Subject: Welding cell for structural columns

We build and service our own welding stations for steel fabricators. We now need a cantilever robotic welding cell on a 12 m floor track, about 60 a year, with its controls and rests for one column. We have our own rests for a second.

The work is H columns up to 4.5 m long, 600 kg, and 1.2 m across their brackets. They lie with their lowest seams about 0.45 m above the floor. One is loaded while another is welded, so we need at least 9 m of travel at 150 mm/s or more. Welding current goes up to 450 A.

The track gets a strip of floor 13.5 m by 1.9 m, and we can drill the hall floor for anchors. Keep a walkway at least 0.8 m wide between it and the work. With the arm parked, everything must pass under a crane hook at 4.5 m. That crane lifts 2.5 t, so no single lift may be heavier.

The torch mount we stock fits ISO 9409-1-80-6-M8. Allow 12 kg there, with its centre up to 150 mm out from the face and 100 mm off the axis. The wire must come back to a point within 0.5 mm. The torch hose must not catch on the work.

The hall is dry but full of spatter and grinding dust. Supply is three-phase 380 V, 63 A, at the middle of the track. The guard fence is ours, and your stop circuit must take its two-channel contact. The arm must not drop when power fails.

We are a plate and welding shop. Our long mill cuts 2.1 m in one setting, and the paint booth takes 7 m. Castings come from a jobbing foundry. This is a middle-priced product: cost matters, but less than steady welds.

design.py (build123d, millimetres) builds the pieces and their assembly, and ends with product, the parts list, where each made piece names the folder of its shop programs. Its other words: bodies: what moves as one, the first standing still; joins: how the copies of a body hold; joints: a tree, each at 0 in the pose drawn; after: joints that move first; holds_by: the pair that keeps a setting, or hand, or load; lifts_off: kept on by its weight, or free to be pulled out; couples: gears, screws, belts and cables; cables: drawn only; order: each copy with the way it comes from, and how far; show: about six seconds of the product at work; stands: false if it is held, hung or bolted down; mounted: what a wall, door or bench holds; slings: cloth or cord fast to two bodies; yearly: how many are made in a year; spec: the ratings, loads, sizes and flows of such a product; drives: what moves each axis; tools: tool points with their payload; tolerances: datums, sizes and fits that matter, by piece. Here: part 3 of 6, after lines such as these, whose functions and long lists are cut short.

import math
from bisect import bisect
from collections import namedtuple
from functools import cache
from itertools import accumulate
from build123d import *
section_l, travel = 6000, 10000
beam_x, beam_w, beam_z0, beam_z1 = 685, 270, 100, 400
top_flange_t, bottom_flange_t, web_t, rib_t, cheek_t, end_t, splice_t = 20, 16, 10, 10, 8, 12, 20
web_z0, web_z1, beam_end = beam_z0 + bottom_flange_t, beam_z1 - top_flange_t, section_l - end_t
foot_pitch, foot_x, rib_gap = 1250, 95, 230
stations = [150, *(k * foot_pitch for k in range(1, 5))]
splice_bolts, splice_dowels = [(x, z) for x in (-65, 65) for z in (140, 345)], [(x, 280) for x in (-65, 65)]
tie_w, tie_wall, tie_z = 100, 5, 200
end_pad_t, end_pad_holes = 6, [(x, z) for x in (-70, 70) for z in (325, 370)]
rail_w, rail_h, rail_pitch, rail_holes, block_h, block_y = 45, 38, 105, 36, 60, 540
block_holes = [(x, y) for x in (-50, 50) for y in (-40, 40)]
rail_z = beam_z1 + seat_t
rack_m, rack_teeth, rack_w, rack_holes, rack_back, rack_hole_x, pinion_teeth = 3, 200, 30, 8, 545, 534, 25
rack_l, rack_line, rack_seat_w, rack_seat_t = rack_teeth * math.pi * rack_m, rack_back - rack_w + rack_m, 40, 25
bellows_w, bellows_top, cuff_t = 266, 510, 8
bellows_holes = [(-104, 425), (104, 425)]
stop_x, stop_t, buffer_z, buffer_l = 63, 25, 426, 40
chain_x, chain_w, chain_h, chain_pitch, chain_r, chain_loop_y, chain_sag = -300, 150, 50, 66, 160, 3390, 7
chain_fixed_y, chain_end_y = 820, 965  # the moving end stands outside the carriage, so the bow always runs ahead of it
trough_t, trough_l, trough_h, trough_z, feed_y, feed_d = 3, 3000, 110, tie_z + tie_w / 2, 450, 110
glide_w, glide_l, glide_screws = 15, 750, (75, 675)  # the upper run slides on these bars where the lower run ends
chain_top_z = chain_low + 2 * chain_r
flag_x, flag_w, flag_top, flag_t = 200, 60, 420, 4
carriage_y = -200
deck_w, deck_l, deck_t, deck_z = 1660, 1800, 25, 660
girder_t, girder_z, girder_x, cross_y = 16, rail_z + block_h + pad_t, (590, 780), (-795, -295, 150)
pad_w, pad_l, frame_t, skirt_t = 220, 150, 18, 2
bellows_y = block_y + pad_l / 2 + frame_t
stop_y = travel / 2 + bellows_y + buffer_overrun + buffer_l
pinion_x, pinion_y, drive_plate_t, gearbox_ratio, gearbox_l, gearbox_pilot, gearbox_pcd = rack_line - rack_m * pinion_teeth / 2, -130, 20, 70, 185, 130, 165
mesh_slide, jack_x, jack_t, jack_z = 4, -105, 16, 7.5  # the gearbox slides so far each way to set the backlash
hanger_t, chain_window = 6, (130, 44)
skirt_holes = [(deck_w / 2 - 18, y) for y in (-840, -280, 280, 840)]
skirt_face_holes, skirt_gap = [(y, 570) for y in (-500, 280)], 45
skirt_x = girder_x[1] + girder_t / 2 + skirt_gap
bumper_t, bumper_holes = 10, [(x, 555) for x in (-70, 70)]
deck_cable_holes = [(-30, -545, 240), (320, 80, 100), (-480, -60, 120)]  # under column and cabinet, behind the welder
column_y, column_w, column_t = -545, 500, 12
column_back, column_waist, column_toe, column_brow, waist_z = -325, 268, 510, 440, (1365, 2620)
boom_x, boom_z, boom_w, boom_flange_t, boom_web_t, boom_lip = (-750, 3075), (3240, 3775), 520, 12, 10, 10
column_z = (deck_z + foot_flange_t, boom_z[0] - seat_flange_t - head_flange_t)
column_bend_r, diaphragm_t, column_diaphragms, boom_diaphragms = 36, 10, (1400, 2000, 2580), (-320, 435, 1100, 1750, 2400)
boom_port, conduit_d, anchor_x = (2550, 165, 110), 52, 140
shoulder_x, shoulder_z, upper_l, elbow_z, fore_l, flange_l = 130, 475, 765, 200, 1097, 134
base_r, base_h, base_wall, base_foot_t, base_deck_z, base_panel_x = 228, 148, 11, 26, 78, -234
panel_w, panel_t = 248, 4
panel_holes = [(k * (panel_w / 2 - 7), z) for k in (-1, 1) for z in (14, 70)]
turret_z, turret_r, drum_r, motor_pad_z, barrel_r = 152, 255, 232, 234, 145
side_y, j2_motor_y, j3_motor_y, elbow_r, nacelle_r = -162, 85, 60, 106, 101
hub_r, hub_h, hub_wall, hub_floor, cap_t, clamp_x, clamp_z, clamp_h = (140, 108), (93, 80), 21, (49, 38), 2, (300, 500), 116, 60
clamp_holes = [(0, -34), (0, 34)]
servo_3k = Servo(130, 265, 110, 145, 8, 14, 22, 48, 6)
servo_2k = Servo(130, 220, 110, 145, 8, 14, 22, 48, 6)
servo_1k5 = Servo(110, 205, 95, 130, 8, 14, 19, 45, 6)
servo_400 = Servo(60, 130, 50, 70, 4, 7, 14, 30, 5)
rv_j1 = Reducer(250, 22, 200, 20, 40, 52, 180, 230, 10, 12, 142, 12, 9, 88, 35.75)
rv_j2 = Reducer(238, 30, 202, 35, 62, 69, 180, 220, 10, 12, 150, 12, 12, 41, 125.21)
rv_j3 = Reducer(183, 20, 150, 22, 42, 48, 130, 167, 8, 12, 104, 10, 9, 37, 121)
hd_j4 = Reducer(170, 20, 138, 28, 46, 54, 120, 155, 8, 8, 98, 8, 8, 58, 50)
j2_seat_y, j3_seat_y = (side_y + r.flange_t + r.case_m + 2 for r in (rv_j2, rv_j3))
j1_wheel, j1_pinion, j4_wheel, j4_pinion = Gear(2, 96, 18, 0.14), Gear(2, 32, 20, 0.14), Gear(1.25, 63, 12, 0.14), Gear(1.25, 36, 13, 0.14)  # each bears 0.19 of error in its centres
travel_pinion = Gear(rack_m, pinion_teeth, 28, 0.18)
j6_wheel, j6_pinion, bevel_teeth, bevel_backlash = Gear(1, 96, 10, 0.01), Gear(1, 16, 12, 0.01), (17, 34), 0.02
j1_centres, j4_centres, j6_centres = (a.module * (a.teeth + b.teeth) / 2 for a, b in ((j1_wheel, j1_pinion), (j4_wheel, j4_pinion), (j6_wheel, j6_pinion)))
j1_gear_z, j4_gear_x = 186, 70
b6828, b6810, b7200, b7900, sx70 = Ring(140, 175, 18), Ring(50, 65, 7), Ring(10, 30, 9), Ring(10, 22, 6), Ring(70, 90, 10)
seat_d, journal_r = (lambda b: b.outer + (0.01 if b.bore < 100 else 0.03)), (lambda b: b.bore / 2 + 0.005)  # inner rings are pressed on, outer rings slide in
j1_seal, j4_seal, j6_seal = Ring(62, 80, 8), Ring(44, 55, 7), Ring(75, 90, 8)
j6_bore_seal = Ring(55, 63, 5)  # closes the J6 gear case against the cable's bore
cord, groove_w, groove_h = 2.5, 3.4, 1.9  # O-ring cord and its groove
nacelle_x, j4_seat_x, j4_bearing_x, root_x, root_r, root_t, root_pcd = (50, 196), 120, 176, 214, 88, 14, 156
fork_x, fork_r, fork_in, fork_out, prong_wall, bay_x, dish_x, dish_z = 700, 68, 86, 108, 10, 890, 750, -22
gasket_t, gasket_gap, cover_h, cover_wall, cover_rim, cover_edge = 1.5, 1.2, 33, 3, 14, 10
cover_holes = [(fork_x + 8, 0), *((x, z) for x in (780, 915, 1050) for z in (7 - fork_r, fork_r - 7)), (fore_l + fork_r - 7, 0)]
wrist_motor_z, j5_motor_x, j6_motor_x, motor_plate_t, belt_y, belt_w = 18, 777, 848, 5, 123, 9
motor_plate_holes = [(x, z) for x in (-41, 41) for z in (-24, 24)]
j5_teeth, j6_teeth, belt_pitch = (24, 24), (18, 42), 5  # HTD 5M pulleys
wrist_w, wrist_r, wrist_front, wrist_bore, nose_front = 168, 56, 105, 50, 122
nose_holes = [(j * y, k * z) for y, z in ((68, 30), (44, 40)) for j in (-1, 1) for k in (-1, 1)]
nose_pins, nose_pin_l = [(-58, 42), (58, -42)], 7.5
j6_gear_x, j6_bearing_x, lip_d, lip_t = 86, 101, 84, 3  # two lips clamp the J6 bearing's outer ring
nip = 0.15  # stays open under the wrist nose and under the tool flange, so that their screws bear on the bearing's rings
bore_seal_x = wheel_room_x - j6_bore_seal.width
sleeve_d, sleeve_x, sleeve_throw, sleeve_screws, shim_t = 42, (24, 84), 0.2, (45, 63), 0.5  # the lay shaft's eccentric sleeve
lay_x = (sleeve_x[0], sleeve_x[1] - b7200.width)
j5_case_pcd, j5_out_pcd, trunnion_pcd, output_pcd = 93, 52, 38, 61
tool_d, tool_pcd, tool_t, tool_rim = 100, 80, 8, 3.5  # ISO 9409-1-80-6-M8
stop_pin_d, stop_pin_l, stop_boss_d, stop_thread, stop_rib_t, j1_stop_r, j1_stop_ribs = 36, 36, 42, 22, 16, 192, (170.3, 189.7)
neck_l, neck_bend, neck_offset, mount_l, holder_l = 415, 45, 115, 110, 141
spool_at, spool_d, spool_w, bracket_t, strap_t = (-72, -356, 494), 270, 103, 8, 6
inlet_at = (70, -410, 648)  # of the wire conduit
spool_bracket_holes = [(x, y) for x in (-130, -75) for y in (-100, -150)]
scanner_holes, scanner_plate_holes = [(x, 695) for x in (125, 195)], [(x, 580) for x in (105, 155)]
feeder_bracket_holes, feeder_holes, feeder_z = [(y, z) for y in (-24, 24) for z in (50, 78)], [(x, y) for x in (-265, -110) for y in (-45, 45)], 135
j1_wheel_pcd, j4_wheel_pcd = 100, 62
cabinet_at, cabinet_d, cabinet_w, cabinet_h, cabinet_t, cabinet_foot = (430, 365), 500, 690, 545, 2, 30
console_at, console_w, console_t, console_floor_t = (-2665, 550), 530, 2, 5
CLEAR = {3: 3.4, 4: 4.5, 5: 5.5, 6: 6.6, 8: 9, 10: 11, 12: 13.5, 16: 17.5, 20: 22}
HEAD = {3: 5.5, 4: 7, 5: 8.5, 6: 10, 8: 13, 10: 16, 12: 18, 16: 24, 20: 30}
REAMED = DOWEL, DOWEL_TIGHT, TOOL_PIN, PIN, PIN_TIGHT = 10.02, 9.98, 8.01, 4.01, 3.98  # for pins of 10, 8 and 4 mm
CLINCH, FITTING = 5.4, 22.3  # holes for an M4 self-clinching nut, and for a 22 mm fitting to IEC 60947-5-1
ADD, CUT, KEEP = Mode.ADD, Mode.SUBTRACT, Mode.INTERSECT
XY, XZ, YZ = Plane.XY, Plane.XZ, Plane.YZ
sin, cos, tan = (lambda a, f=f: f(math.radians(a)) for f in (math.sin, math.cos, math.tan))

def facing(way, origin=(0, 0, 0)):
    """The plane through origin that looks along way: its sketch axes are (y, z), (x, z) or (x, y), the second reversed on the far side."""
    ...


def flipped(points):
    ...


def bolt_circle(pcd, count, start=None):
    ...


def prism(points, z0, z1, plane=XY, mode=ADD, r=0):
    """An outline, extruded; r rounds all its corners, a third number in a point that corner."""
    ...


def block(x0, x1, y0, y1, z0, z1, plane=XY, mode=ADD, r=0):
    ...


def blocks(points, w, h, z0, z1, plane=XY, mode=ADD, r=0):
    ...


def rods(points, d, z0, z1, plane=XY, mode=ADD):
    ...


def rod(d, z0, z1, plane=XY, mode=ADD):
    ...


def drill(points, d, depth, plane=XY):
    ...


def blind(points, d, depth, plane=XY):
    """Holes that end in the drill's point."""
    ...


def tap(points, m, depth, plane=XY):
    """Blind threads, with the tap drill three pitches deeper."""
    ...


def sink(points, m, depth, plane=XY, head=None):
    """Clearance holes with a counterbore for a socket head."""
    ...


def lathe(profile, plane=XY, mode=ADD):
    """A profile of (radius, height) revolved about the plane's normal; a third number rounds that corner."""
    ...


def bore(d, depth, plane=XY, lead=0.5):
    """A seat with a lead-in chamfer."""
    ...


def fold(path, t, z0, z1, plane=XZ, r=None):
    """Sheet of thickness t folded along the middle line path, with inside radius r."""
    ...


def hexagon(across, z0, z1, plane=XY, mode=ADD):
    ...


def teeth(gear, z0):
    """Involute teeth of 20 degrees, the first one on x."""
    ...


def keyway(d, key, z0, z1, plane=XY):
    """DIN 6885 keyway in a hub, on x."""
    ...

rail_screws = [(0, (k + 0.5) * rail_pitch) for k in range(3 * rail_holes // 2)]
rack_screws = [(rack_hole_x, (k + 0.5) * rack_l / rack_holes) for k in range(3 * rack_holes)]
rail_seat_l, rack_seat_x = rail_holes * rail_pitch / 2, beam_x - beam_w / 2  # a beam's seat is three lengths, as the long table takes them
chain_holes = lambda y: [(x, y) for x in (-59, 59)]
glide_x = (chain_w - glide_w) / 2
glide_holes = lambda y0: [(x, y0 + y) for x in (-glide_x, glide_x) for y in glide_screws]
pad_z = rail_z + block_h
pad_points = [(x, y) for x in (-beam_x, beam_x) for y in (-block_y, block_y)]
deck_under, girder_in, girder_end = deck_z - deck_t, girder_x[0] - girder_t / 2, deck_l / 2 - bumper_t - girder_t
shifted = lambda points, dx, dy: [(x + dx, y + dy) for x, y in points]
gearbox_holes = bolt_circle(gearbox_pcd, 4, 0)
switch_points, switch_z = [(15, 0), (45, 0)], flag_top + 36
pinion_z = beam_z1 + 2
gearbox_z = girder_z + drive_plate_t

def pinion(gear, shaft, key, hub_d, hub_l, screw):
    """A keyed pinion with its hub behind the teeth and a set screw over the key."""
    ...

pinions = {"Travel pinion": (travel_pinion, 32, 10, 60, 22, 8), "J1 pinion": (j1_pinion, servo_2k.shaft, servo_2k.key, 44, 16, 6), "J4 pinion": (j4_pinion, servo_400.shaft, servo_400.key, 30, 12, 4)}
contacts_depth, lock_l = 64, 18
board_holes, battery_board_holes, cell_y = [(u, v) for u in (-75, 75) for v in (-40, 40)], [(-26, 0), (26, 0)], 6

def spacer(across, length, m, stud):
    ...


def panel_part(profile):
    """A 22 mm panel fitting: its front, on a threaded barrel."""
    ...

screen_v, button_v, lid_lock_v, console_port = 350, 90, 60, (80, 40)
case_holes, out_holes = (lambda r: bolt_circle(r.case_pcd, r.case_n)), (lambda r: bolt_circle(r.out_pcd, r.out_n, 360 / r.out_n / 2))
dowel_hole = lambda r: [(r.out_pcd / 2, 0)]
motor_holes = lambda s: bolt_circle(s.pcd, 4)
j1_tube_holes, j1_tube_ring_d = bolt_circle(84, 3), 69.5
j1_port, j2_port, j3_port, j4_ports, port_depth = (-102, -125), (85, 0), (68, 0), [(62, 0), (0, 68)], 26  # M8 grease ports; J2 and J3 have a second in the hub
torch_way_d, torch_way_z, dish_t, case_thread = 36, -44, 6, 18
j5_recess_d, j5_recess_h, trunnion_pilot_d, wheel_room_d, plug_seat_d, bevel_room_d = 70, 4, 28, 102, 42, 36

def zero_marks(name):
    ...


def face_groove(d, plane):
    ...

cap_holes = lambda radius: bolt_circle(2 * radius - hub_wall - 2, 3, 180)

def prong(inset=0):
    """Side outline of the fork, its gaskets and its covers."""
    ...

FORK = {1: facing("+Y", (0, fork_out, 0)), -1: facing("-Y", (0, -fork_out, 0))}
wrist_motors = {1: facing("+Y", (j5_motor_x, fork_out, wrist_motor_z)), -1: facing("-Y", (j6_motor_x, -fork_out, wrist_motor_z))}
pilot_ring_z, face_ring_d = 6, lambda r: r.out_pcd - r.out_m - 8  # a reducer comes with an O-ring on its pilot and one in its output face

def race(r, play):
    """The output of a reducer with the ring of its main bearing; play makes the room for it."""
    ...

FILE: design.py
@cache
def make_reducer_case(r):
    with BuildPart() as p:
        pilot = r.pilot / 2 - 0.02
        lathe([(0, -r.back), (pilot - 1, -r.back), (pilot, 1 - r.back), (pilot, 0), (r.flange_d / 2, 0), (r.flange_d / 2, r.flange_t), (pilot, r.flange_t), (pilot, r.nose), (0, r.nose)])
        lathe(race(r, 0.04), mode=CUT)
        lathe([(x, z - pilot_ring_z) for x, z in ((pilot - groove_h, -groove_w / 2), (pilot, -groove_w / 2), (pilot, groove_w / 2), (pilot - groove_h, groove_w / 2))], mode=CUT)
        drill(case_holes(r), CLEAR[r.case_m], r.flange_t, XY.offset(r.flange_t))
    return p.part


@cache
def make_reducer_output(r):
    with BuildPart() as p:
        lathe(race(r, 0))
        rod(r.bore, -r.back, r.out, mode=CUT)
        rod(r.bore + 4, 9.95, 20.05, mode=CUT)
        drill(out_holes(r), r.out_m, 2 * r.out_m, XY.offset(r.out))
        face_groove(face_ring_d(r), XY.offset(r.out))
        if r is not hd_j4:
            drill(dowel_hole(r), DOWEL_TIGHT, 12, XY.offset(r.out))
    return p.part


@cache
def make_input_gear(r, s, span):
    """The long pinion that comes with a cycloidal reducer, in its motor's frame; span is the way to the reducer's flange."""
    with BuildPart() as p:
        hub = r.bore / 2 - 0.5
        lathe([(0, 6), (hub, 6), (hub, s.out + 10), (12, s.out + 18), (12, span - r.back), (hub, span - r.back + 8), (hub, span + 10), (0, span + 10)])
        rod(s.shaft, 6, s.out + 1, mode=CUT)
        keyway(s.shaft, s.key, 6, s.out + 1)
        drill([(0, 20)], 5, hub, YZ.offset(hub))
    return p.part


@cache
def make_input_sleeve(r, bore_d, flange_d, pilot_d, back, pcd, m):
    """The hollow input of a reducer, with a flange for its wheel at z = -back."""
    with BuildPart() as p:
        x = r.bore / 2 - 0.03
        lathe([(bore_d / 2, 30), (x, 30), (x, 20), (x + 2, 20), (x + 2, 10), (x, 10), (x, -r.back - 0.05), (flange_d / 2, -r.back - 0.05), (flange_d / 2, -back), (pilot_d / 2 - 0.01, -back), (pilot_d / 2 - 0.01, -back - 6), (bore_d / 2, -back - 6)])
        drill(bolt_circle(pcd, 6), m, back - r.back - 1, facing("-Z", (0, 0, -back)))
    return p.part


j1_input = (rv_j1, 66, 116, 80, j1_gear_z - turret_z, j1_wheel_pcd, 6)
j4_input = (hd_j4, 46, 72, 52, j4_seat_x - j4_gear_x - j4_wheel.width, j4_wheel_pcd, 3)
j2_input, j3_input = (rv_j2, servo_3k, j2_motor_y - j2_seat_y), (rv_j3, servo_1k5, j3_motor_y - j3_seat_y)
j5_face = wrist_w / 2 - j5_recess_h - fork_out  # the J5 reducer is drawn from the prong's outer face


@cache
def make_j5_reducer_case():
    with BuildPart() as p:
        lathe([(35.02, -21), (39.98, -21), (39.98, 0), (52, 0), (52, 8), (35.02, 8), (35.02, -1.95), (37.55, -1.95), (37.55, -10.05), (35.02, -10.05)])
        drill(bolt_circle(j5_case_pcd, 6), CLEAR[4], 8, XY.offset(8))
    return p.part


@cache
def make_j5_reducer_output():
    with BuildPart() as p:
        lathe([(0, j5_face), (34.98, j5_face), (34.98, -10), (37.5, -10), (37.5, -2), (34.98, -2), (34.98, 5), (7.03, 5), (7.03, -3.95), (15.05, -3.95), (15.05, -18.05), (0, -18.05)])
        sink(bolt_circle(j5_out_pcd, 6), 5, 40, XY.offset(5), 6)
    return p.part


@cache
def make_j5_reducer_input():
    with BuildPart() as p:
        lathe([(0, -18), (15, -18), (15, -4), (6.995, -4), (6.995, 27), (0, 27)])
        block(0, 9, -2.49, 2.49, 6, 26)
    return p.part


@cache
def make_ring(b, outer):
    """One ring of a ball bearing; the outer one carries the balls' track."""
    with BuildPart() as p:
        r0, r1, w = b.bore / 2, b.outer / 2, b.width
        a, c = (r0 + 0.4 * (r1 - r0) + 0.03 * outer, r0 + 0.65 * (r1 - r0) + 0.03 * outer)
        gap = 0.03 * outer
        track = [(a, 0), (a, 0.3 * w - gap), (c, 0.3 * w - gap), (c, 0.7 * w + gap), (a, 0.7 * w + gap), (a, w)]
        lathe(track + ([(r1 - 0.3, w), (r1, w - 0.3), (r1, 0.3), (r1 - 0.3, 0)] if outer else [(r0 + 0.3, w), (r0, w - 0.3), (r0, 0.3), (r0 + 0.3, 0)]))
    return p.part


@cache
def make_lip_seal(b):
    with BuildPart() as p:
        r0, r1, w = b.bore / 2 - 0.3, b.outer / 2 + 0.15, b.width  # lip and jacket as moulded
        lathe([(r0 + 1, 0), (r1, 0), (r1, w), (r1 - 1.5, w), (r1 - 1.5, 2), (r0 + 2, 2), (r0 + 2, w - 1), (r0, w - 1), (r0, w - 3)])
    return p.part


@cache
def make_o_ring(d, t=cord):
    with BuildPart() as p:  # d: through the middle of its cord
        Torus(d / 2, t / 2)
    return p.part


def ring_profile(r0, r1, z0, z1, c=0.5):
    return [(r0 + c, z0), (r1 - c, z0), (r1, z0 + c), (r1, z1 - c), (r1 - c, z1), (r0 + c, z1), (r0, z1 - c), (r0, z0 + c)]


j1_tube_l, j4_tube_l = 232 - base_deck_z, 186 - nacelle_x[0]
j1_tube_profile = [(28, -6), (48, -6), (48, 0), (30.98, 0), (30.98, j1_tube_l - 2), (30, j1_tube_l), (28, j1_tube_l), (27, j1_tube_l - 1), (27, -5)]
j4_face_x = j4_seat_x + hd_j4.out
j4_tube_step = j4_face_x - nacelle_x[0]
j4_tube_profile = [(19.8, 0), (21.2, 0), (22, 0.8), (22, j4_tube_step), (21.03, j4_tube_step), (21.03, j4_tube_l - 0.5), (20.5, j4_tube_l), (19.5, j4_tube_l), (19, j4_tube_l - 0.5), (19, 0.8)]
j4_shaft_profile = [(21, j4_face_x + 0.3), (21.3, j4_face_x), (60.02, j4_face_x), (60.02, j4_face_x - 3.5), (60.5, j4_face_x - 4), (69, j4_face_x - 4), (journal_r(b6828), j4_face_x - 3), (journal_r(b6828), j4_bearing_x + b6828.width), (74, j4_bearing_x + b6828.width),
                    (74, nacelle_x[1] + 2), (root_r - 1, nacelle_x[1] + 2), (root_r, nacelle_x[1] + 3), (root_r, root_x), (59.95, root_x), (59.95, root_x + 3.5), (59.5, root_x + 4), (57, root_x + 4), (57, j4_face_x + 12), (21, j4_face_x + 12)]
trunnion_l = fork_out - wrist_w / 2
input_gap, input_seat_r = 14, seat_d(b7900) / 2  # between the two bearings of the bevel pinion
trunnion_profile = [(input_seat_r, -5.5), (11.5, -6), (13.5, -6), (13.98, -5.5), (13.98, 0), (24.5, 0), (journal_r(b6810), 0.5), (journal_r(b6810), trunnion_l - 4), (27.5, trunnion_l - 4), (27.5, trunnion_l), (11.5, trunnion_l),
                    (input_seat_r, trunnion_l - 0.5), (input_seat_r, 2 + input_gap), (9.5, 2 + input_gap), (9.5, 2), (input_seat_r, 2)]
lay_end, lay_flat = 12.5, 3
lay_profile = [(0, lay_end), (3.5, lay_end), (3.99, lay_end + 0.5), (3.99, lay_x[0] + 0.3), (4.7, lay_x[0] + 0.3), (journal_r(b7200), lay_x[0] + 0.6), (journal_r(b7200), sleeve_x[1]), (6.5, sleeve_x[1]), (6.5, j6_gear_x - 1)]
sleeve_end = [(seat_d(b7200) / 2 + 0.5, 0), (seat_d(b7200) / 2, 0.5), (seat_d(b7200) / 2, b7200.width), (12.5, b7200.width)]
sleeve_bore = [(r, sleeve_x[1] - z) for r, z in sleeve_end] + [(r, sleeve_x[0] + z) for r, z in sleeve_end[::-1]]
sleeve_holes = bolt_circle(36, 2, 90)  # for a pin spanner
output_end, seal_sleeve_x = flange_l - tool_t, j6_bearing_x + sx70.width
shaft_end, tail_x, tail_r = output_end - nip, bore_seal_x + 0.5, j6_bore_seal.bore / 2  # the bore seal runs on the tail
output_profile = [(wrist_bore / 2, tail_x + 1), (wrist_bore / 2 + 1, tail_x), (tail_r - 0.5, tail_x), (tail_r, tail_x + 1.5), (tail_r, j6_gear_x), (38, j6_gear_x), (38, j6_bearing_x),
                  (journal_r(sx70), j6_bearing_x), (journal_r(sx70), shaft_end - 1), (34.5, shaft_end), (wrist_bore / 2, shaft_end)]
seal_sleeve_profile = ring_profile(journal_r(sx70) + 0.02, j6_seal.bore / 2, seal_sleeve_x, output_end - tool_rim)  # the tool flange clamps the inner ring through it
tool_flange_profile = [(wrist_bore / 2, 0), (35.02, 0), (35.02, 0.3 - tool_rim), (35.3, -tool_rim), (tool_d / 2 - 0.5, -tool_rim), (tool_d / 2, 0.5 - tool_rim), (tool_d / 2, tool_t - 0.5), (tool_d / 2 - 0.5, tool_t),
                       (wrist_bore / 2 + 0.5, tool_t), (wrist_bore / 2, tool_t - 0.5)]
tool_holes, tool_pin, output_pin = bolt_circle(tool_pcd, 6), [(tool_pcd / 2, 0)], [(output_pcd / 2, 0)]
plug_profile = [(0, -6), (17.5, -6), (bevel_room_d / 2 + 0.04, -5), (bevel_room_d / 2 + 0.04, 0), (20.5, 0), (20.5, 1.5), (20, 2), (0, 2)]
spindle_l = spool_w + 7.5  # leaves the spool 0.5 of end play; its weight on the spindle brakes it
spindle_profile = [(0, 0), (45, 0), (45, 8), (25, 8), (25, spindle_l - 1), (24, spindle_l), (0, spindle_l)]
keeper_profile = [(CLEAR[10] / 2, 0), (45, 0), (45, 5), (40, 10), (CLEAR[10] / 2, 10)]
spindle_holes = bolt_circle(32, 3)


def revolved(profile):
    with BuildPart() as p:
        lathe(profile)
    return p.part


@cache
def make_j1_cable_tube():
    with BuildPart() as p:
        lathe(j1_tube_profile)
        drill(j1_tube_holes, CLEAR[5], 6)
    return p.part


def wheel(gear, bore_d, pcd, m):
    with BuildPart() as p:
        teeth(gear, 0)
        rod(bore_d, 0, gear.width, mode=CUT)
        sink(bolt_circle(pcd, 6), m, gear.width, XY.offset(gear.width))
    return p.part


wheels = {"J1 wheel": (j1_wheel, j1_input[3], j1_wheel_pcd, 6), "J4 wheel": (j4_wheel, j4_input[3], j4_wheel_pcd, 3)}


@cache
def make_j1_wheel():
    return wheel(*wheels["J1 wheel"])


@cache
def make_j1_pinion():
    return pinion(*pinions["J1 pinion"])


@cache
def make_j4_wheel():
    return wheel(*wheels["J4 wheel"])


@cache
def make_j4_pinion():
    return pinion(*pinions["J4 pinion"])


@cache
def make_j4_cable_tube():
    return revolved(j4_tube_profile)


@cache
def make_j4_shaft():
    with BuildPart() as p:
        lathe(j4_shaft_profile)
        drill(out_holes(hd_j4), CLEAR[hd_j4.out_m], 12, XY.offset(j4_face_x + 12))
        drill(bolt_circle(root_pcd, 8), 6, root_x - nacelle_x[1] - 2, XY.offset(root_x))
        zero_marks("J4 shaft")
    return p.part


@cache
def make_trunnion():
    with BuildPart() as p:
        lathe(trunnion_profile)
        sink(bolt_circle(trunnion_pcd, 4), 4, trunnion_l, XY.offset(trunnion_l), 5)
    return p.part


@cache
def make_j6_lay_shaft():
    with BuildPart() as p:
        lathe(lay_profile + [(0, j6_gear_x - 1)])
        teeth(j6_pinion, j6_gear_x - 1)
        block(lay_flat, 6, -5, 5, lay_end, lay_x[0] + 0.3, mode=CUT)  # flat for the bevel wheel
        tap([(0, 0)], 4, 10, facing("-Z", (0, 0, lay_end)))
    return p.part


@cache
def make_lay_shaft_sleeve():
    with BuildPart() as p:  # about its bore; turning it moves the pinion into mesh
        rods([(0, sleeve_throw)], sleeve_d - 0.01, *sleeve_x)
        lathe([(0, sleeve_x[1]), *sleeve_bore, (0, sleeve_x[0])], mode=CUT)
        blind(sleeve_holes, CLEAR[3], 4, XY.offset(sleeve_x[1]))
    return p.part


@cache
def make_shim(inner, outer):
    return revolved([(inner / 2 + 0.02, 0), (outer / 2 - 0.05, 0), (outer / 2 - 0.05, shim_t), (inner / 2 + 0.02, shim_t)])


spacers = {"Lay shaft spacer": lay_x[1] - lay_x[0] - b7200.width, "Input shaft spacer": input_gap}  # as long as the shoulder between the outer rings: the pairs are ground for a light preload
spacer_profile = lambda name: ring_profile(5.05, 6.5, 0, spacers[name], 0.2)


@cache
def make_lay_shaft_spacer():
    return revolved(spacer_profile("Lay shaft spacer"))


@cache
def make_input_shaft_spacer():
    return revolved(spacer_profile("Input shaft spacer"))


@cache
def make_j6_output_shaft():
    with BuildPart() as p:
        lathe(output_profile)
        teeth(j6_wheel, j6_gear_x)
        rod(wrist_bore, j6_gear_x, j6_gear_x + j6_wheel.width, mode=CUT)
        tap(bolt_circle(output_pcd, 8), 4, 10, XY.offset(shaft_end))
        blind(output_pin, PIN_TIGHT, 7, XY.offset(shaft_end))
    return p.part


@cache
def make_seal_sleeve():
    return revolved(seal_sleeve_profile)


@cache
def make_tool_flange():
    with BuildPart() as p:
        lathe(tool_flange_profile)
        sink(bolt_circle(output_pcd, 8), 4, tool_t, XY.offset(tool_t))
        drill(tool_holes, 8, tool_t + tool_rim, XY.offset(tool_t))
        drill(tool_pin, TOOL_PIN, tool_t + tool_rim, XY.offset(tool_t))
        drill(output_pin, PIN, tool_t, XY.offset(tool_t))
        zero_marks("Tool flange")
    return p.part


@cache
def make_wrist_plug():
    return revolved(plug_profile)


carrier_t, carrier_spigot, carrier_seat = seal_sleeve_x - wrist_front - nip, wheel_room_d - 0.04, j6_bearing_x - wrist_front
nose_t = nose_front - seal_sleeve_x


@cache
def make_bearing_carrier():
    with BuildPart() as p:
        blocks([(0, 0)], wrist_w, 2 * wrist_r, 0, carrier_t, r=26)
        rod(carrier_spigot, carrier_seat - lip_t, 0)
        bore(seat_d(sx70), carrier_t - carrier_seat, XY.offset(carrier_t))
        rod(lip_d, carrier_seat - lip_t, 0, mode=CUT)
        drill(nose_holes, CLEAR[5], carrier_t, XY.offset(carrier_t))
        drill(nose_pins, PIN_TIGHT, carrier_t, XY.offset(carrier_t))
    return p.part


@cache
def make_wrist_nose():
    with BuildPart() as p:
        blocks([(0, 0)], wrist_w, 2 * wrist_r, 0, nose_t, r=26)
        rod(lip_d, 0, nose_t, mode=CUT)
        bore(j6_seal.outer, j6_seal.width, XY.offset(nose_t))
        sink(nose_holes, 5, nose_t, XY.offset(nose_t))
        drill(flipped(nose_pins), PIN, nose_pin_l, facing("-Z"))
        zero_marks("Wrist nose")
    return p.part


def bevel_teeth_on(z, mate):
    """Straight bevel teeth of module 1 and 6 long, with the apex at the origin and the first tooth on x."""
    cone, length = math.degrees(math.atan2(z, mate)), math.hypot(z, mate) / 2
    pitch_r = z / 2 / cos(cone)
    base = pitch_r * cos(20)
    involute = lambda r: math.sqrt(max(r * r / base ** 2 - 1, 0)) - math.acos(min(base / r, 1))
    flank = [(h, max(pitch_r + h, base) * ((math.pi - bevel_backlash) / 4 / pitch_r + involute(pitch_r) - involute(pitch_r + h))) for h in (-1.6, -0.5, 0, 0.5, 0.95)]
    heel = [Vector(length * sin(cone) + h * cos(cone), w, length * cos(cone) - h * sin(cone)) for h, w in flank + [(h, -w) for h, w in flank[::-1]]]
    tooth = Solid.make_loft([Wire.make_polygon([v * k for v in heel]) for k in (1, 1 - 6 / length)], ruled=True)
    with PolarLocations(0, z):
        add(tooth)


@cache
def make_bevel_pinion():
    with BuildPart() as p:
        end = belt_y + belt_w + 2 - j6_centres
        shoulder, seats = 24 - shim_t, 24 + 2 * b7900.width + input_gap  # the bearings' journal lies between
        lathe([(0, 11.9), (5, 11.9), (7.45, 17.7), (6.5, 19), (6.5, shoulder), (journal_r(b7900), shoulder), (journal_r(b7900), seats), (5, seats), (5, end), (0, end)])
        bevel_teeth_on(*bevel_teeth)
        block(3.2, 6, -1.5, 1.5, end - 20, end, mode=CUT)
    return p.part


@cache
def make_key():
    with BuildPart() as p:  # DIN 6885 B 3 x 3 x 18, from the axis of its shaft
        block(3.2, 6.2, -1.5, 1.5, 0, 18)
    return p.part


@cache
def make_bevel_wheel():
    with BuildPart() as p:
        lathe([(2.25, 6.5), (11.1, 6.5), (16.6, 9.7), (15.5, 12), (6.5, 13), (6.5, lay_x[0]), (2.25, lay_x[0])])
        bevel_teeth_on(*bevel_teeth[::-1])
        with BuildSketch(XY.offset(lay_end - 0.5)):
            Circle(4)
            split(bisect_by=YZ.offset(lay_flat + 0.02), keep=Keep.BOTTOM)
        extrude(amount=15, mode=CUT)
    return p.part


pulley_r = lambda z: z * belt_pitch / 2 / math.pi - 0.57
belt_z = belt_y - fork_out  # pulleys and belts are drawn from the prong's outer face


@cache
def make_pulley(z):
    with BuildPart() as p:
        r, z0, z1, keyed = pulley_r(z), belt_z - 0.5, belt_z + belt_w + 0.5, z != j6_teeth[1]
        rod(2 * r, z0, z1)
        rods(bolt_circle(2 * r - 1, z), 3, z0, z1, mode=CUT)
        for low in (z0 - 1.5, z1):
            rod(2 * r + 6, low, low + 1.5)
        rod(26, 6, z0)
        if keyed:
            rod(14, 6, z1 + 2, mode=CUT)
            keyway(14, 5, 6, z1 + 2)
        else:
            rod(13, -2, 6)
            rod(10.01, -2, z1 + 2, mode=CUT)
            keyway(10, 3, 6, z1 + 2)
        drill([(0, 9.5)], 4, 13, YZ.offset(13))
    return p.part


@cache
def make_belt(counts, span):
    """Round the motor's pulley at the origin and the driven one at x = span."""
    with BuildPart() as p:
        for grow, mode in ((2, ADD), (0, CUT)):
            r0, r1 = (pulley_r(z) + grow for z in counts)
            a = math.degrees(math.acos((r0 - r1) / span))
            with BuildSketch(XY.offset(belt_z)) as s:
                with BuildLine():
                    back, front = CenterArc((0, 0), r0, a, 360 - 2 * a), CenterArc((span, 0), r1, -a, 2 * a)
                    Line(back @ 1, front @ 0)
                    Line(front @ 1, back @ 0)
                make_face()
            extrude(s.sketch, belt_w, dir=(0, 0, 1), mode=mode)
    return p.part


belt_span = {side: math.hypot(fore_l - wrist_motors[side].origin.X, wrist_motor_z) for side in FORK}


@cache
def make_motor_plate():
    with BuildPart() as p:
        top = XY.offset(motor_plate_t)
        blocks([(0, 0)], 100, 68, 0, motor_plate_t, r=6)
        drill([(0, 0)], servo_400.pilot + 0.3, motor_plate_t, top)
        drill(motor_holes(servo_400), 4, motor_plate_t, top)
        with BuildSketch(top):
            with Locations(*motor_plate_holes):
                SlotOverall(8.5, CLEAR[4])  # to tension the belt
        extrude(amount=-motor_plate_t, mode=CUT)
    return p.part


@cache
def make_belt_cover():
    with BuildPart() as p:
        extrude(prong(), cover_h, dir=(0, 0, 1))
        fillet(p.edges().group_by(Axis.Z)[-1], cover_edge)
        extrude(prong(cover_rim), cover_h - cover_wall, dir=(0, 0, 1), mode=CUT)
        sink(cover_holes, 4, cover_h, XY.offset(cover_h), cover_h - 22)
    return p.part


@cache
def make_cover_gasket():
    with BuildPart() as p:
        extrude(prong(), gasket_t, dir=(0, 0, 1))
        extrude(prong(cover_rim), gasket_t, dir=(0, 0, 1), mode=CUT)
        drill(cover_holes, CLEAR[4], gasket_t, XY.offset(gasket_t))
    return p.part


def hub_cap(radius):
    with BuildPart() as p:
        rod(2 * radius - 10, 0, cap_t)
        drill(cap_holes(radius), CLEAR[5], cap_t, XY.offset(cap_t))
    return p.part


@cache
def make_shoulder_cap():
    return hub_cap(hub_r[0])


@cache
def make_elbow_cap():
    return hub_cap(hub_r[1])


socket_at, air_port, air_port_d, vent_port, battery_at, panel_middle = (-50, -42), (32, -30), 14, (32, -54), (75, -43), -42
socket_cutout, socket_holes, hood_h = (108, 35), [(u, v) for u in (-65, 65) for v in (-16, 16)], 100  # heavy-duty connector, size 24 B
hood_entries = {"power": (-36, 18), "signal": (0, 14), "sensors": (36, 10)}  # place and cable


@cache
def make_connector_panel():
    with BuildPart() as p:
        blocks([(0, panel_middle)], panel_w, 74, 0, panel_t, r=6)
        drill(flipped(panel_holes), CLEAR[5], panel_t, XY.offset(panel_t))
        blocks([socket_at], *socket_cutout, 0, panel_t, mode=CUT, r=2)
        drill(shifted(socket_holes, *socket_at), 4, panel_t, XY.offset(panel_t))
        drill([vent_port], 12.5, panel_t, XY.offset(panel_t))
        drill([air_port], air_port_d, panel_t, XY.offset(panel_t))
        drill(shifted(battery_board_holes, *battery_at), 3, panel_t, XY.offset(panel_t))
    return p.part


@cache
def make_grommet(hole, wall, t):
    with BuildPart() as p:
        r = hole / 2
        lathe([(r - wall, -2), (r - 0.5, -2), (r + 0.2, -1), (r + 0.2, t), (r + 1.5, t), (r + 1.5, t + 2), (r - wall, t + 2)])
    return p.part


grommets = {"Trough grommet": (feed_d, 2, trough_t), "Forearm grommet": (torch_way_d, 2.9, dish_t), "Hose grommet": (air_port_d, 1.9, panel_t), "Boom grommet": (boom_port[2], 2, boom_flange_t), "Console grommet": (console_port[1], 3, console_t),
            "Cabinet deck grommet": (deck_cable_holes[1][2], 2, deck_t), "Welder deck grommet": (deck_cable_holes[2][2], 2, deck_t)}


@cache
def make_earth_stud():
    with BuildPart() as p:
        rod(14, 0, 4)
        hexagon(10, 4, 9)
        rod(6, 9, 14)
    return p.part


@cache
def make_earth_bolt():
    with BuildPart() as p:
        add(make_earth_stud())
        rod(6, -12, 0)
    return p.part


@cache
def make_base_socket():
    with BuildPart() as p:
        blocks([(0, 0)], 140, 43, 0, 5, r=3)
        blocks([(0, 0)], 120, 43, 5, 27, r=5)
        blocks([(0, 0)], 104, 33, -12, 0, r=2)
        drill(socket_holes, CLEAR[4], 5, XY.offset(5))
    return p.part


@cache
def make_base_plug():
    with BuildPart() as p:  # the hood, with a gland for each cable
        blocks([(0, 0)], 120, 43, 27, hood_h - 16, r=5)
        for u, d in hood_entries.values():
            rods([(u, 0)], d + 12, hood_h - 16, hood_h)
    return p.part


@cache
def make_vent_fitting():
    with BuildPart() as p:
        rod(5, -4, 0)
        hexagon(8, 0, 5)
        rod(9, 5, 18)
        rod(2.5, -4, 18, mode=CUT)
    return p.part


@cache
def make_breather():
    return revolved([(0, -20), (6, -20), (6, 0), (8.5, 0), (8.5, 14, 2), (0, 14)])


@cache
def make_stop_pin():
    return revolved([(0, -18), (8, -18), (8, 0), (stop_pin_d / 2, 0), (stop_pin_d / 2, stop_pin_l, 3), (0, stop_pin_l)])


@cache
def make_hose_clamp():
    with BuildPart() as p:
        blocks([(0, 0)], 30, 86, 0, clamp_h, r=4)
        rods([(0, clamp_h / 2)], 52, -16, 16, YZ, CUT)
        sink(clamp_holes, 6, clamp_h, XY.offset(clamp_h), 16.5)
    return p.part


# ---- Welding gear on the arm
SPOOL = facing("-Y", spool_at)


@cache
def make_spool_bracket():
    with BuildPart() as p:
        x, y, z = spool_at
        u, v, w = inlet_at
        low, middle, high = motor_pad_z + bracket_t / 2, y + bracket_t / 2, w - bracket_t / 2
        fold([(-80, low), (middle, low), (middle, high), (v - 24, high)], bracket_t, x - 75, u + 24, YZ, 12)
        prism([(x - 75, 0), (x + 15, 0), (x + 15, z - 20), (u + 24, w - 55), (u + 24, w + 10), (u - 24, w + 10), (u - 24, w - 35), (x - 75, z + 40)], 0, 500, XZ, KEEP)
        drill([(u, v)], FITTING, bracket_t, XY.offset(w))
        drill([j1_port], 14, bracket_t, XY.offset(motor_pad_z + bracket_t))
        drill(spool_bracket_holes, CLEAR[8], bracket_t, XY.offset(motor_pad_z + bracket_t))
        drill(spindle_holes, CLEAR[6], bracket_t, SPOOL)
    return p.part


@cache
def make_spool_spindle():
    with BuildPart() as p:
        lathe(spindle_profile)
        tap(flipped(spindle_holes), 6, 14, facing("-Z"))
        tap([(0, 0)], 10, 22, XY.offset(spindle_l))
    return p.part

@cache
def make_conduit_inlet():
    with BuildPart() as p:
        add(panel_part([(14, 0), (14, 8), (9, 10), (9, 40), (0, 40)]))
        rod(3, -34, 40, mode=CUT)
    return p.part


@cache
def make_spool_keeper():
    return revolved(keeper_profile)


@cache
def make_wire_spool():
    with BuildPart() as p:  # 50.5 hub
        r, w = spool_d / 2, spool_w
        lathe([(25.25, 0), (r, 0), (r, 5), (76, 5), (76, w - 5), (r, w - 5), (r, w), (70, w), (68, 12), (48, 12), (46, w - 1), (25.25, w - 1)])
    return p.part


@cache
def make_welding_wire():
    return revolved([(76, 5), (spool_d / 2 - 10, 5), (spool_d / 2 - 10, spool_w - 5), (76, spool_w - 5)])


@cache
def make_scanner_plate():
    with BuildPart() as p:
        prism([(92, 566), (168, 566), (215, 660), (215, 715), (92, 715)], -strap_t, 0, XZ, r=8)
        drill(scanner_holes + scanner_plate_holes, CLEAR[6], strap_t, XZ)
    return p.part


@cache
def make_scanner():
    with BuildPart() as p:
        prism([(50, 648), (325, 648), (325, 760), (255, 760), (225, 740), (50, 740)], 0, 80, XZ, r=8)
        rods([(290, -40), (90, -40)], 44, 736, 770, mode=CUT)  # camera and laser windows
        drill(flipped(scanner_holes), 6, 12, facing("+Y"))
    return p.part


@cache
def make_feeder_bracket():
    with BuildPart() as p:  # about the J4 axis
        x, z = nacelle_x[0] - strap_t / 2, feeder_z + strap_t / 2
        fold([(x, 36), (x, z), (-285, z)], strap_t, -60, 60, r=9)
        drill(feeder_bracket_holes, CLEAR[6], strap_t, YZ.offset(nacelle_x[0]))
        drill(feeder_holes, CLEAR[6], strap_t, XY.offset(feeder_z + strap_t))
    return p.part


@cache
def make_wire_feeder():
    with BuildPart() as p:  # about the J4 axis
        block(-295, -88, -60, feeder_z, -70, 70, XZ, r=10)
        block(-280, -105, -45, 80, 70, 76, XZ, r=8)  # lid over the rolls
        rods([(-190, 60)], 84, -125, -70, XZ)  # feed motor
        rod(40, -88, -40, YZ)
        rod(18, -320, -295, YZ)
        drill(feeder_holes, 6, 12, XY.offset(feeder_z))
    return p.part


# The torch is drawn from the tool flange along z, its neck bent toward x
sensor_lug_holes, sensor_holes = [(-82, 48), (-82, 72)], [(-130, 205), (-70, 205)]
neck_z, neck_r, nozzle_l, spigot_l = mount_l + holder_l, 120, 75, 15
neck_run = (neck_offset - neck_r * (1 - cos(neck_bend))) / sin(neck_bend)
TIP = Plane((neck_offset, 0, neck_z + neck_l), (0, 1, 0), (sin(neck_bend), 0, cos(neck_bend)))


@cache
def make_collision_sensor():
    with BuildPart() as p:
        lathe([(22, -4), (wrist_bore / 2 - 0.02, -4), (wrist_bore / 2 - 0.02, 0), (60, 0, 3), (62, 50), (54, 96, 6), (38, 100), (36, mount_l), (22, mount_l)])
        block(-98, -50, 35, 85, 8, 28, YZ, r=4)
        rods(tool_pin, TOOL_PIN - 0.02, -6, 0)
        sink(tool_holes, 8, mount_l, XY.offset(mount_l), mount_l - 10)
        drill(sensor_lug_holes, 6, 14, YZ.offset(28))
    return p.part


@cache
def make_torch_body():
    return revolved([(0, mount_l - spigot_l), (22, mount_l - spigot_l), (22, mount_l), (33, mount_l), (31, mount_l + 50), (21, mount_l + 85), (21, mount_l + 95), (0, mount_l + 95)])


@cache
def make_torch_neck():
    with BuildPart() as p:
        lathe([(0, mount_l + 95), (19, mount_l + 95), (19, mount_l + 120), (12, neck_z), (0, neck_z)])
        knee = neck_run + neck_r * tan(neck_bend / 2)
        with BuildLine():
            FilletPolyline((0, 0, neck_z), TIP.offset(-knee).origin, TIP.offset(-nozzle_l).origin, radius=neck_r)
        with BuildSketch(XY.offset(neck_z)):
            Circle(11)
        sweep()
        lathe([(0, -nozzle_l), (8, -nozzle_l), (8, -40), (4, -36), (3, 0), (0.6, 0), (0.6, 14), (0, 14)], TIP)  # tip holder, contact tip and wire
    return p.part


@cache
def make_gas_nozzle():
    return revolved([(8, -nozzle_l), (14, -nozzle_l), (14, -24), (10, -1), (8, -1), (11.5, -26), (11.5, -45), (8, -45)])


@cache
def make_sensor_plate():
    with BuildPart() as p:
        prism([(-68, 34), (-95, 34), (-98, 86), (-125, 120), (-125, 170), (-145, 190), (-145, 220), (-55, 220), (-55, 190), (-92, 160), (-92, 122), (-68, 92)], 0, bracket_t, YZ, r=4)  # its heel clears the forearm at the end of J5
        drill(sensor_lug_holes + sensor_holes, CLEAR[6], bracket_t, YZ.offset(bracket_t))
    return p.part


@cache
def make_seam_sensor():
    with BuildPart() as p:
        prism([(-168, 182), (-26, 182), (-26, 312), (-120, 312), (-168, 298)], -28, 28, YZ, r=6)
        blocks([(0, -55), (0, -98)], 26, 28, 310, 314, mode=CUT)  # guard glasses
        rods([(0, -115), (0, -70)], 14, 162, 182)
        drill(sensor_holes, 6, 12, YZ.offset(28))
    return p.part


# ---- Standard parts, drawn to their sizes. Screws are class 12.9; screws, set screws, nuts and plugs go in with threadlocker
NUT = {6: 5.2, 8: 6.8, 10: 8.4, 16: 14.8, 20: 18}
KEY = {3: 2.5, 4: 3, 5: 4, 6: 5, 8: 6, 10: 8, 12: 10, 16: 14, 20: 17}


@cache
def make_screw(m, length):
    with BuildPart() as p:  # ISO 4762
        lathe([(0, -length), (m / 2, -length), (m / 2, 0), (HEAD[m] / 2, 0), (HEAD[m] / 2, m), (0, m)])
        hexagon(KEY[m], m / 2, m, mode=CUT)
    return p.part


@cache
def make_set_screw(m, length):
    with BuildPart() as p:  # ISO 4026
        rod(m, -length, 0)
        hexagon(m / 2, -length / 2, 0, mode=CUT)
    return p.part


@cache
def make_nut(m):
    with BuildPart() as p:  # ISO 4032
        hexagon(HEAD[m], 0, NUT[m])
        rod(m, 0, NUT[m], mode=CUT)
    return p.part


@cache
def make_switch_nut():
    return spacer(18, 6, 12, 0)  # ISO 4035 M12 x 1


@cache
def make_clinch_nut():
    return revolved([(2, -0.9), (CLINCH / 2, -0.9), (CLINCH / 2, 0), (3.95, 0), (3.95, 2), (2, 2)])


@cache
def make_washer(m):
    with BuildPart() as p:  # ISO 7089
        inner, outer, t = {4: (4.3, 9, 0.8), 10: (10.5, 20, 2)}[m]
        rod(outer, 0, t)
        rod(inner, 0, t, mode=CUT)
    return p.part


@cache
def make_grease_plug():
    return make_set_screw(8, 10)


@cache
def make_dowel(d, length):
    with BuildPart() as p:  # ISO 2338
        rod(d, 0, length)
    return p.part


# ---- Where each copy goes, on which body, and in what order
places, bodies, joins = {}, {}, []
X, Y, Z = Vector(1, 0, 0), Vector(0, 1, 0), Vector(0, 0, 1)
rounded = lambda v: [round(c, 4) for c in v]
point = lambda frame, *at: rounded((frame * Pos(*at)).position)
heading = lambda frame, way=Z: rounded((frame * Pos(way)).position - frame.position)
spots = lambda plane, points, z=0: [plane.location * Pos(*p, z) for p in points]
FLIP, HERE = Rot(180, 0, 0), Location()


def join(kind, these, those):
    joins.extend([a, b, kind] for a in these for b in those)


class Bench:
    """A sub-assembly. Copies are given in its frame, and come from way."""

    def __init__(self, name, body, frame=HERE):
        self.name, self.body, self.frame, self.steps = name, body, frame, []

    def on(self, body, frame):
        self.body, self.frame = body, frame
        return self

    def copy(self, piece, at, body=None):
        places.setdefault(piece, []).append(self.frame * at)
        bodies.setdefault(body or self.body, []).append(name := f"{piece}-{len(places[piece])}")
        return name

    def step(self, names, way, far):
        moves = {"path": [heading(self.frame, move) for move in way]} if isinstance(way, list) else {"from": heading(self.frame, way), "travel": far}
        self.steps.append({"put": names, **moves} if self.steps else {"put": names})
        return names

    def put(self, piece, *at, way=Z, far=300, body=None, weld=(), press=()):
        names = self.step([self.copy(piece, a, body) for a in at or [HERE]], way, far)
        join("weld", names, weld)
        join("press", names, press)
        return names

    def unit(self, *parts, way=Z, far=300):
        """The parts (piece, place, body) of one bought unit."""
        return self.step([self.copy(*part) for part in parts], way, far)

    def take(self, other, way=Z, far=300):
        self.steps.append({"group": other.name, "steps": other.steps})
        first = len(self.steps) == 1
        self.step(["@" + other.name], way, far)
        if first:
            self.steps[-1] = {"put": ["@" + other.name]}

    def screws(self, m, length, plane, points, z=0, body=None, aside=0, deep=0):
        """With aside, each is brought in from so far outside the pattern."""
        if aside:
            middle = sum((at.position for at in spots(plane, points, z)), Vector()) / len(points)
            return [self.put(f"Screw M{m}x{length}", at, way=[plane.z_dir * (length + 6), (at.position - middle).normalized() * aside]) for at in spots(plane, points, z)]
        return self.put(f"Screw M{m}x{length}", *spots(plane, points, z), way=plane.z_dir, far=length + 2 + deep, body=body)

    def set_screw(self, m, length, frame, r, z, lift=0):
        """Its tip bears at radius r on the x side of frame."""
        return self.put(f"Set screw M{m}x{length}", frame * YZ.location * Pos(0, z, r + length), way=[Vector(heading(frame, move)) for move in (X * 22, Z * lift)[:1 + (lift > 0)]])

    def bearing(self, name, at, inner, outer, shaft, way, far=100):
        """It is pressed on its shaft by the inner ring."""
        rings = self.unit((f"Bearing {name} inner ring", at, inner), (f"Bearing {name} outer ring", at, outer), way=way, far=far)
        join("press", rings[:1], [shaft])

    def fitting(self, piece, plane, at, t, way_in=()):
        """A 22 mm fitting in a panel of thickness t, with its nut and its contacts."""
        self.put(piece, *spots(plane, [at]), way=plane.z_dir, far=40)
        self.put("Panel nut", *spots(plane, [at], -t - 6), way=-plane.z_dir, far=36)
        if piece in ("Main switch", "Stop button", "Override button"):
            self.put(f"{piece} contacts", *spots(plane, [at]), way=[plane.z_dir * -20, *way_in])

    def lock(self, body, plane, at, toward):
        """A quarter-turn lock in a lid, its cam pointing toward that angle."""
        place = spots(plane, [at])[0] * Rot(0, 0, toward)
        self.unit(("Cam lock", place), ("Lock spindle", place, body), way=plane.z_dir, far=40)
        self.put("Panel nut", place * Pos(0, 0, -cabinet_t - 6), way=-plane.z_dir, far=36)
        self.put("Lock cam", place, way=-plane.z_dir, far=20, body=body)
        back = Plane(place * Pos(0, 0, -lock_l - 3.2) * FLIP)
        self.put("Washer M4", back.location, way=back.z_dir, far=10, body=body)
        self.screws(4, 6, back, [(0, 0)], 0.8, body)

    def nuts(self, m, plane, points, z):
        """Behind a wall whose far face lies at z."""
        return self.put(f"Nut M{m}", *spots(plane, points, z - NUT[m]), way=-plane.z_dir, far=NUT[m] + 8)

    def clinch(self, sheet, plane, points, t, far=6):
        self.put("Clinch nut", *[at * FLIP for at in spots(plane, points, -t)], way=-plane.z_dir, far=far, press=sheet)

    def o_ring(self, plane, d, t=cord, depth=groove_h):
        self.put(f"O-ring {d - t:g}x{t}", plane.location * Pos(0, 0, -depth / 2), way=plane.z_dir, far=20)

    def plug(self, plane, at):
        self.put("Grease plug", *spots(plane, [at]), way=plane.z_dir, far=12)


def meshed(wheel, pinion, toward, turned=0):
    """How far a pinion that lies toward that angle is turned, if its wheel is turned so far."""
    return toward + 180 + 180 / pinion.teeth - (turned - toward) * wheel.teeth / pinion.teeth


cell = Bench("cell", "track")

# Track: each section is two welded beams and their ties
# The rail and rack seats of a section are milled to one line after welding, and the four pads of the carriage to one plane
top_flanges, end_plates, ties = {}, {}, {}
for end, half in ((1, HERE), (-1, Rot(0, 0, 180))):
    section_bench, webs = Bench(f"track section {end:+}", "track", half), {}
    for side in (1, -1):
        beam = Bench(f"beam {end:+}{side:+}", "track", half * Pos(side * beam_x, 0, 0))
        bottom = beam.put("Bottom flange")
        webs[side] = web = beam.put("Beam web", weld=bottom)
        top = beam.put("Top flange", Pos(0, 0, web_z1), weld=web)
        top_flanges[end, side] = top
        splice = beam.put("Splice plate", way=-Y, weld=web + top + bottom)
        beam.put("Dowel", *spots(XZ, splice_dowels[1:], -12), way=-Y, far=30, press=splice)
        for turn, way in ((0, X), (180, -X)):
            beam.put("Beam rib", *[Pos(0, y + k * rib_gap / 2, 0) * Rot(0, 0, turn) for y in stations for k in (-1, 1) if y + k * rib_gap / 2 > 100], way=way, weld=web + top + bottom)
            beam.put("Beam cheek", Pos(way * (beam_w - cheek_t) / 2), way=way, weld=top + bottom)
        end_plates[end, side] = beam.put("Beam end plate", Pos(0, beam_end, 0), way=Y, weld=top + web)
        for k in range(3):
            beam.put("Rail seat", Pos(0, rail_seat_l * (k + (side < 0)), beam_z1) * Rot(0, 0, 90 - 90 * side), weld=top)
            if side == end:
                beam.put("Rack seat", beam.frame.inverse() * Pos(0, rack_l * (k - 3 * (end < 0)), beam_z1), way=-side * X, weld=top)
        beam.put("Stop block", Pos(side * stop_x, stop_y, 0), weld=top)
        section_bench.take(beam, -X, 200)
        if side == 1:
            ties[end] = section_bench.put("Cross tie", *[Pos(0, y, tie_z) for y in stations], way=-X, far=200, weld=web)
    join("weld", ties[end], webs[-1])
    section_bench.put("Limit flag", Pos(flag_x if end > 0 else -flag_x - flag_w, travel / 2, 0), weld=ties[end][-1:])
    troughs = [section_bench.put("Chain trough", Pos(end * chain_x, k * trough_l, trough_z), weld=under) for k, under in enumerate((ties[end][:3], ties[end][3:])[:1 + (end > 0)])]
    if end == 1:
        section_bench.put("Trough grommet", Pos(chain_x, feed_y, trough_z), far=10, press=troughs[0])
    bars = range(0, glide_l if end > 0 else trough_l, glide_l)
    section_bench.put("Glide bar", *[Pos(end * chain_x + x, y, trough_z + trough_t) for x in (-glide_x, glide_x) for y in bars])
    section_bench.screws(6, 16, facing("-Z", (end * chain_x, 0, trough_z)), flipped([q for y in bars for q in glide_holes(y)]))
    section_bench.put("Levelling foot", *[Pos(side * (beam_x + foot_x), y, 0) for side in (1, -1) for y in stations], way=-Z, far=50)
    for side in (1, -1):
        section_bench.put("Nut M20", *[Pos(side * (beam_x + foot_x), y, web_z0) for y in stations], way=[Z * 30, side * X * 120])
    cell.take(section_bench, end * Y, 100)
for side in (1, -1):
    splices = [(x + c, z) for c in (beam_x, -beam_x) for x, z in splice_bolts if x * side > 0]
    cell.put("Screw M16x60", *spots(XZ, splices, splice_t), way=[-Y * 62, side * X * 130, Z * 200])
    cell.put("Nut M16", *spots(XZ, splices, -splice_t - NUT[16]), way=[Y * 25, side * X * 130, Z * 200])
both_ways = lambda points: points + flipped(points)
for k in (-1, 0, 1):
    cell.put("Guide rail", *[Pos(x, k * rail_holes * rail_pitch, rail_z) for x in (beam_x, -beam_x)])
cell.screws(12, 35, XY, [q for x in (beam_x, -beam_x) for q in shifted(both_ways(rail_screws), x, 0)], rail_z + rail_h - 17)
racks = [cell.put("Rack", Pos(rack_line, k * rack_l, beam_z1))[0] for k in range(-3, 3)]
cell.screws(8, 30, XY, both_ways(rack_screws), beam_z1 + rack_w - 9)
for k in (1, -1):
    y = carriage_y + k * block_y
    cell.put("Guide block", *[Pos(x, y, rail_z) for x in (beam_x, -beam_x)], way=[Y * (k * (stop_y + 120) - y), Z * 120], body="carriage")
    ends = facing("+Y" if k > 0 else "-Y", (0, k * section_l, 0))
    outward = lambda points: [(x + c, -k * z) for c in (beam_x, -beam_x) for x, z in points]
    cell.put("Buffer", *[Pos(side * (beam_x + stop_x), k * stop_y, buffer_z) * Rot(90 * k, 0, 0) for side in (1, -1)], way=-k * Y, far=30)
    cell.put("End pad", *[Pos(x, k * section_l, 0) * Rot(0, 0, 90 + 90 * k) for x in (beam_x, -beam_x)], way=k * Y)
    cell.screws(6, 16, ends, outward(end_pad_holes), end_pad_t)
    near, far = sorted((carriage_y + k * bellows_y, k * beam_end))
    for x in (beam_x, -beam_x):
        cover = cell.unit(("Rear bellows" if k > 0 else "Front bellows", Pos(x, near + cuff_t, 0)), *zip(["Bellows cuff"] * 2, (Pos(x, near, 0), Pos(x, far - cuff_t, 0)), ("carriage", "track")[::k]))
        join("glue", cover[:1], cover[1:])
    cell.screws(6, 18, ends, outward(bellows_holes))

# Carriage
CARRIAGE = Pos(0, carriage_y, 0)
frame = Bench("carriage frame", "carriage", CARRIAGE)
deck = frame.put("Deck", Pos(0, 0, deck_under))
girders = {side: frame.put("Long girder", *[Pos(side * x, 0, 0) for x in girder_x], way=-Z, weld=deck) for side in (1, -1)}
cross = frame.put("Cross girder", *[Pos(0, y, 0) for y in cross_y], way=-Z, weld=deck + girders[1][:1] + girders[-1][:1])
for name, a in (("End girder", 0), ("Chain girder", 180)):
    girder = frame.put(name, Rot(0, 0, a) * Pos(0, -girder_end, 0), way=-Z, weld=deck + girders[1] + girders[-1])
frame.put("Chain hanger", Pos(chain_x, 0, 0), way=Y, weld=girder)
drive_plate = frame.put("Drive plate", Pos(pinion_x, pinion_y, girder_z), way=-Z, weld=cross[1:] + girders[1][:1])
frame.put("Jack block", Pos(pinion_x + jack_x, pinion_y, girder_z), way=-Z, weld=drive_plate)
for x, y in pad_points:
    pad = frame.put("Block pad", Pos(x, y, pad_z), way=-Z, weld=girders[1 if x > 0 else -1])
    frame.put("Bellows frame", Pos(x, y, 0) * Rot(0, 0, 0 if y > 0 else 180) * Pos(0, pad_l / 2, 0), way=-Z, weld=pad)
frame.put("Switch hanger", Pos(flag_x, 0, 0), way=-Z, weld=cross[2:])
switches = spots(XY, shifted(switch_points, flag_x, 0), switch_z)
frame.put("Limit switch", *switches, way=-Z)
frame.put("Switch nut", *switches, far=30)
frame.put("Switch nut", *[at * Pos(0, 0, -hanger_t - 6) for at in switches], way=-Z, far=30)
GEARBOX = CARRIAGE * Pos(pinion_x, pinion_y, gearbox_z)
rolled = Rot(0, 0, -math.degrees((carriage_y + pinion_y) / (rack_line - pinion_x)))
drive = Bench("travel drive", "travel pinion", GEARBOX)
drive.unit(("Travel gearbox", HERE, "carriage"), ("Travel gearbox shaft", rolled), ("Travel gearbox input", HERE, "travel rotor"))
drive.put("Travel pinion", at := Pos(0, 0, pinion_z - gearbox_z) * rolled, way=-Z, far=60)
drive.set_screw(8, 10, at, 20, travel_pinion.width + 11)
frame.on("carriage", GEARBOX).take(drive, far=400)
frame.screws(10, 50, XY, gearbox_holes, 14)
frame.put("Washer M10", *spots(XY, gearbox_holes, -drive_plate_t - 2), way=-Z, far=20)
frame.nuts(10, XY, gearbox_holes, -drive_plate_t - 2)
JACK = facing("-X", (jack_x - jack_t, 0, jack_z))
frame.put("Nut M10", JACK.location, way=-X, far=20)
frame.screws(10, 40, JACK, [(0, 0)], 14)
frame.unit(("Travel motor", at := Pos(0, 0, gearbox_l) * FLIP), ("Travel motor rotor", at, "travel rotor"))
frame.screws(8, 25, XY, motor_holes(servo_2k), gearbox_l + servo_2k.flange)
cell.on("carriage", CARRIAGE).take(frame)
cell.screws(12, 50, XY, [q for at in pad_points for q in shifted(block_holes, *at)], girder_z)
cell.on("track", HERE).put("Energy chain", Pos(chain_x, 0, 0))
cell.screws(6, 20, XY, chain_foot := shifted(chain_holes(chain_fixed_y - 40), chain_x, 0), trough_z + trough_t + 10, deep=trough_h)
cell.nuts(6, XY, chain_foot, trough_z)
cell.on("carriage", CARRIAGE).screws(6, 16, XY, shifted(chain_holes(chain_end_y - 40), chain_x, 0), chain_top_z - chain_h / 2 + 10)
for turn in (HERE, Rot(0, 0, 180)):
    cell.on("carriage", CARRIAGE * turn)
    cell.screws(6, 25, XZ, [q for x in (beam_x, -beam_x) for q in shifted(bellows_holes, x, 0)], frame_t - bellows_y)
    cell.put("Bumper", *[Pos(x, -girder_end - girder_t, 0) for x in (beam_x, -beam_x)], way=-Y)
    cell.screws(6, 20, XZ, [q for x in (beam_x, -beam_x) for q in shifted(bumper_holes, x, 0)], deck_l / 2)
cell.on("carriage", CARRIAGE).put("Skirt spacer", *spots(YZ, skirt_face_holes, skirt_x - skirt_gap), way=X, far=20)
cell.put("Skirt")
cell.screws(6, 10, YZ, skirt_face_holes, skirt_x + skirt_t)
cell.screws(6, 10, XY, skirt_holes, deck_z + skirt_t)

# Column and boom
COLUMN = CARRIAGE * Pos(0, column_y, 0)
column = Bench("column", "carriage", COLUMN)
far_side = column.put("Column side", Pos(0, (column_w - column_t) / 2, 0))
back = column.put("Column back", Pos(column_back + 4, 0, 0), way=-Y, far=600, weld=far_side)
column.put("Column diaphragm", *[Pos(0, 0, z) for z in column_diaphragms], way=-Y, far=600, weld=far_side + back)
front = column.put("Column front", way=X, weld=far_side)
near_side = column.put("Column side", Pos(0, (column_t - column_w) / 2, 0), way=-Y, weld=back + front)
column.put("Foot flange", Pos(0, 0, deck_z), way=-Z, weld=far_side + near_side + back + front)
column.put("Head flange", Pos(0, 0, column_z[1]), weld=far_side + near_side + back + front)
BACK = facing("-X", (column_back + 4, 0, 0))
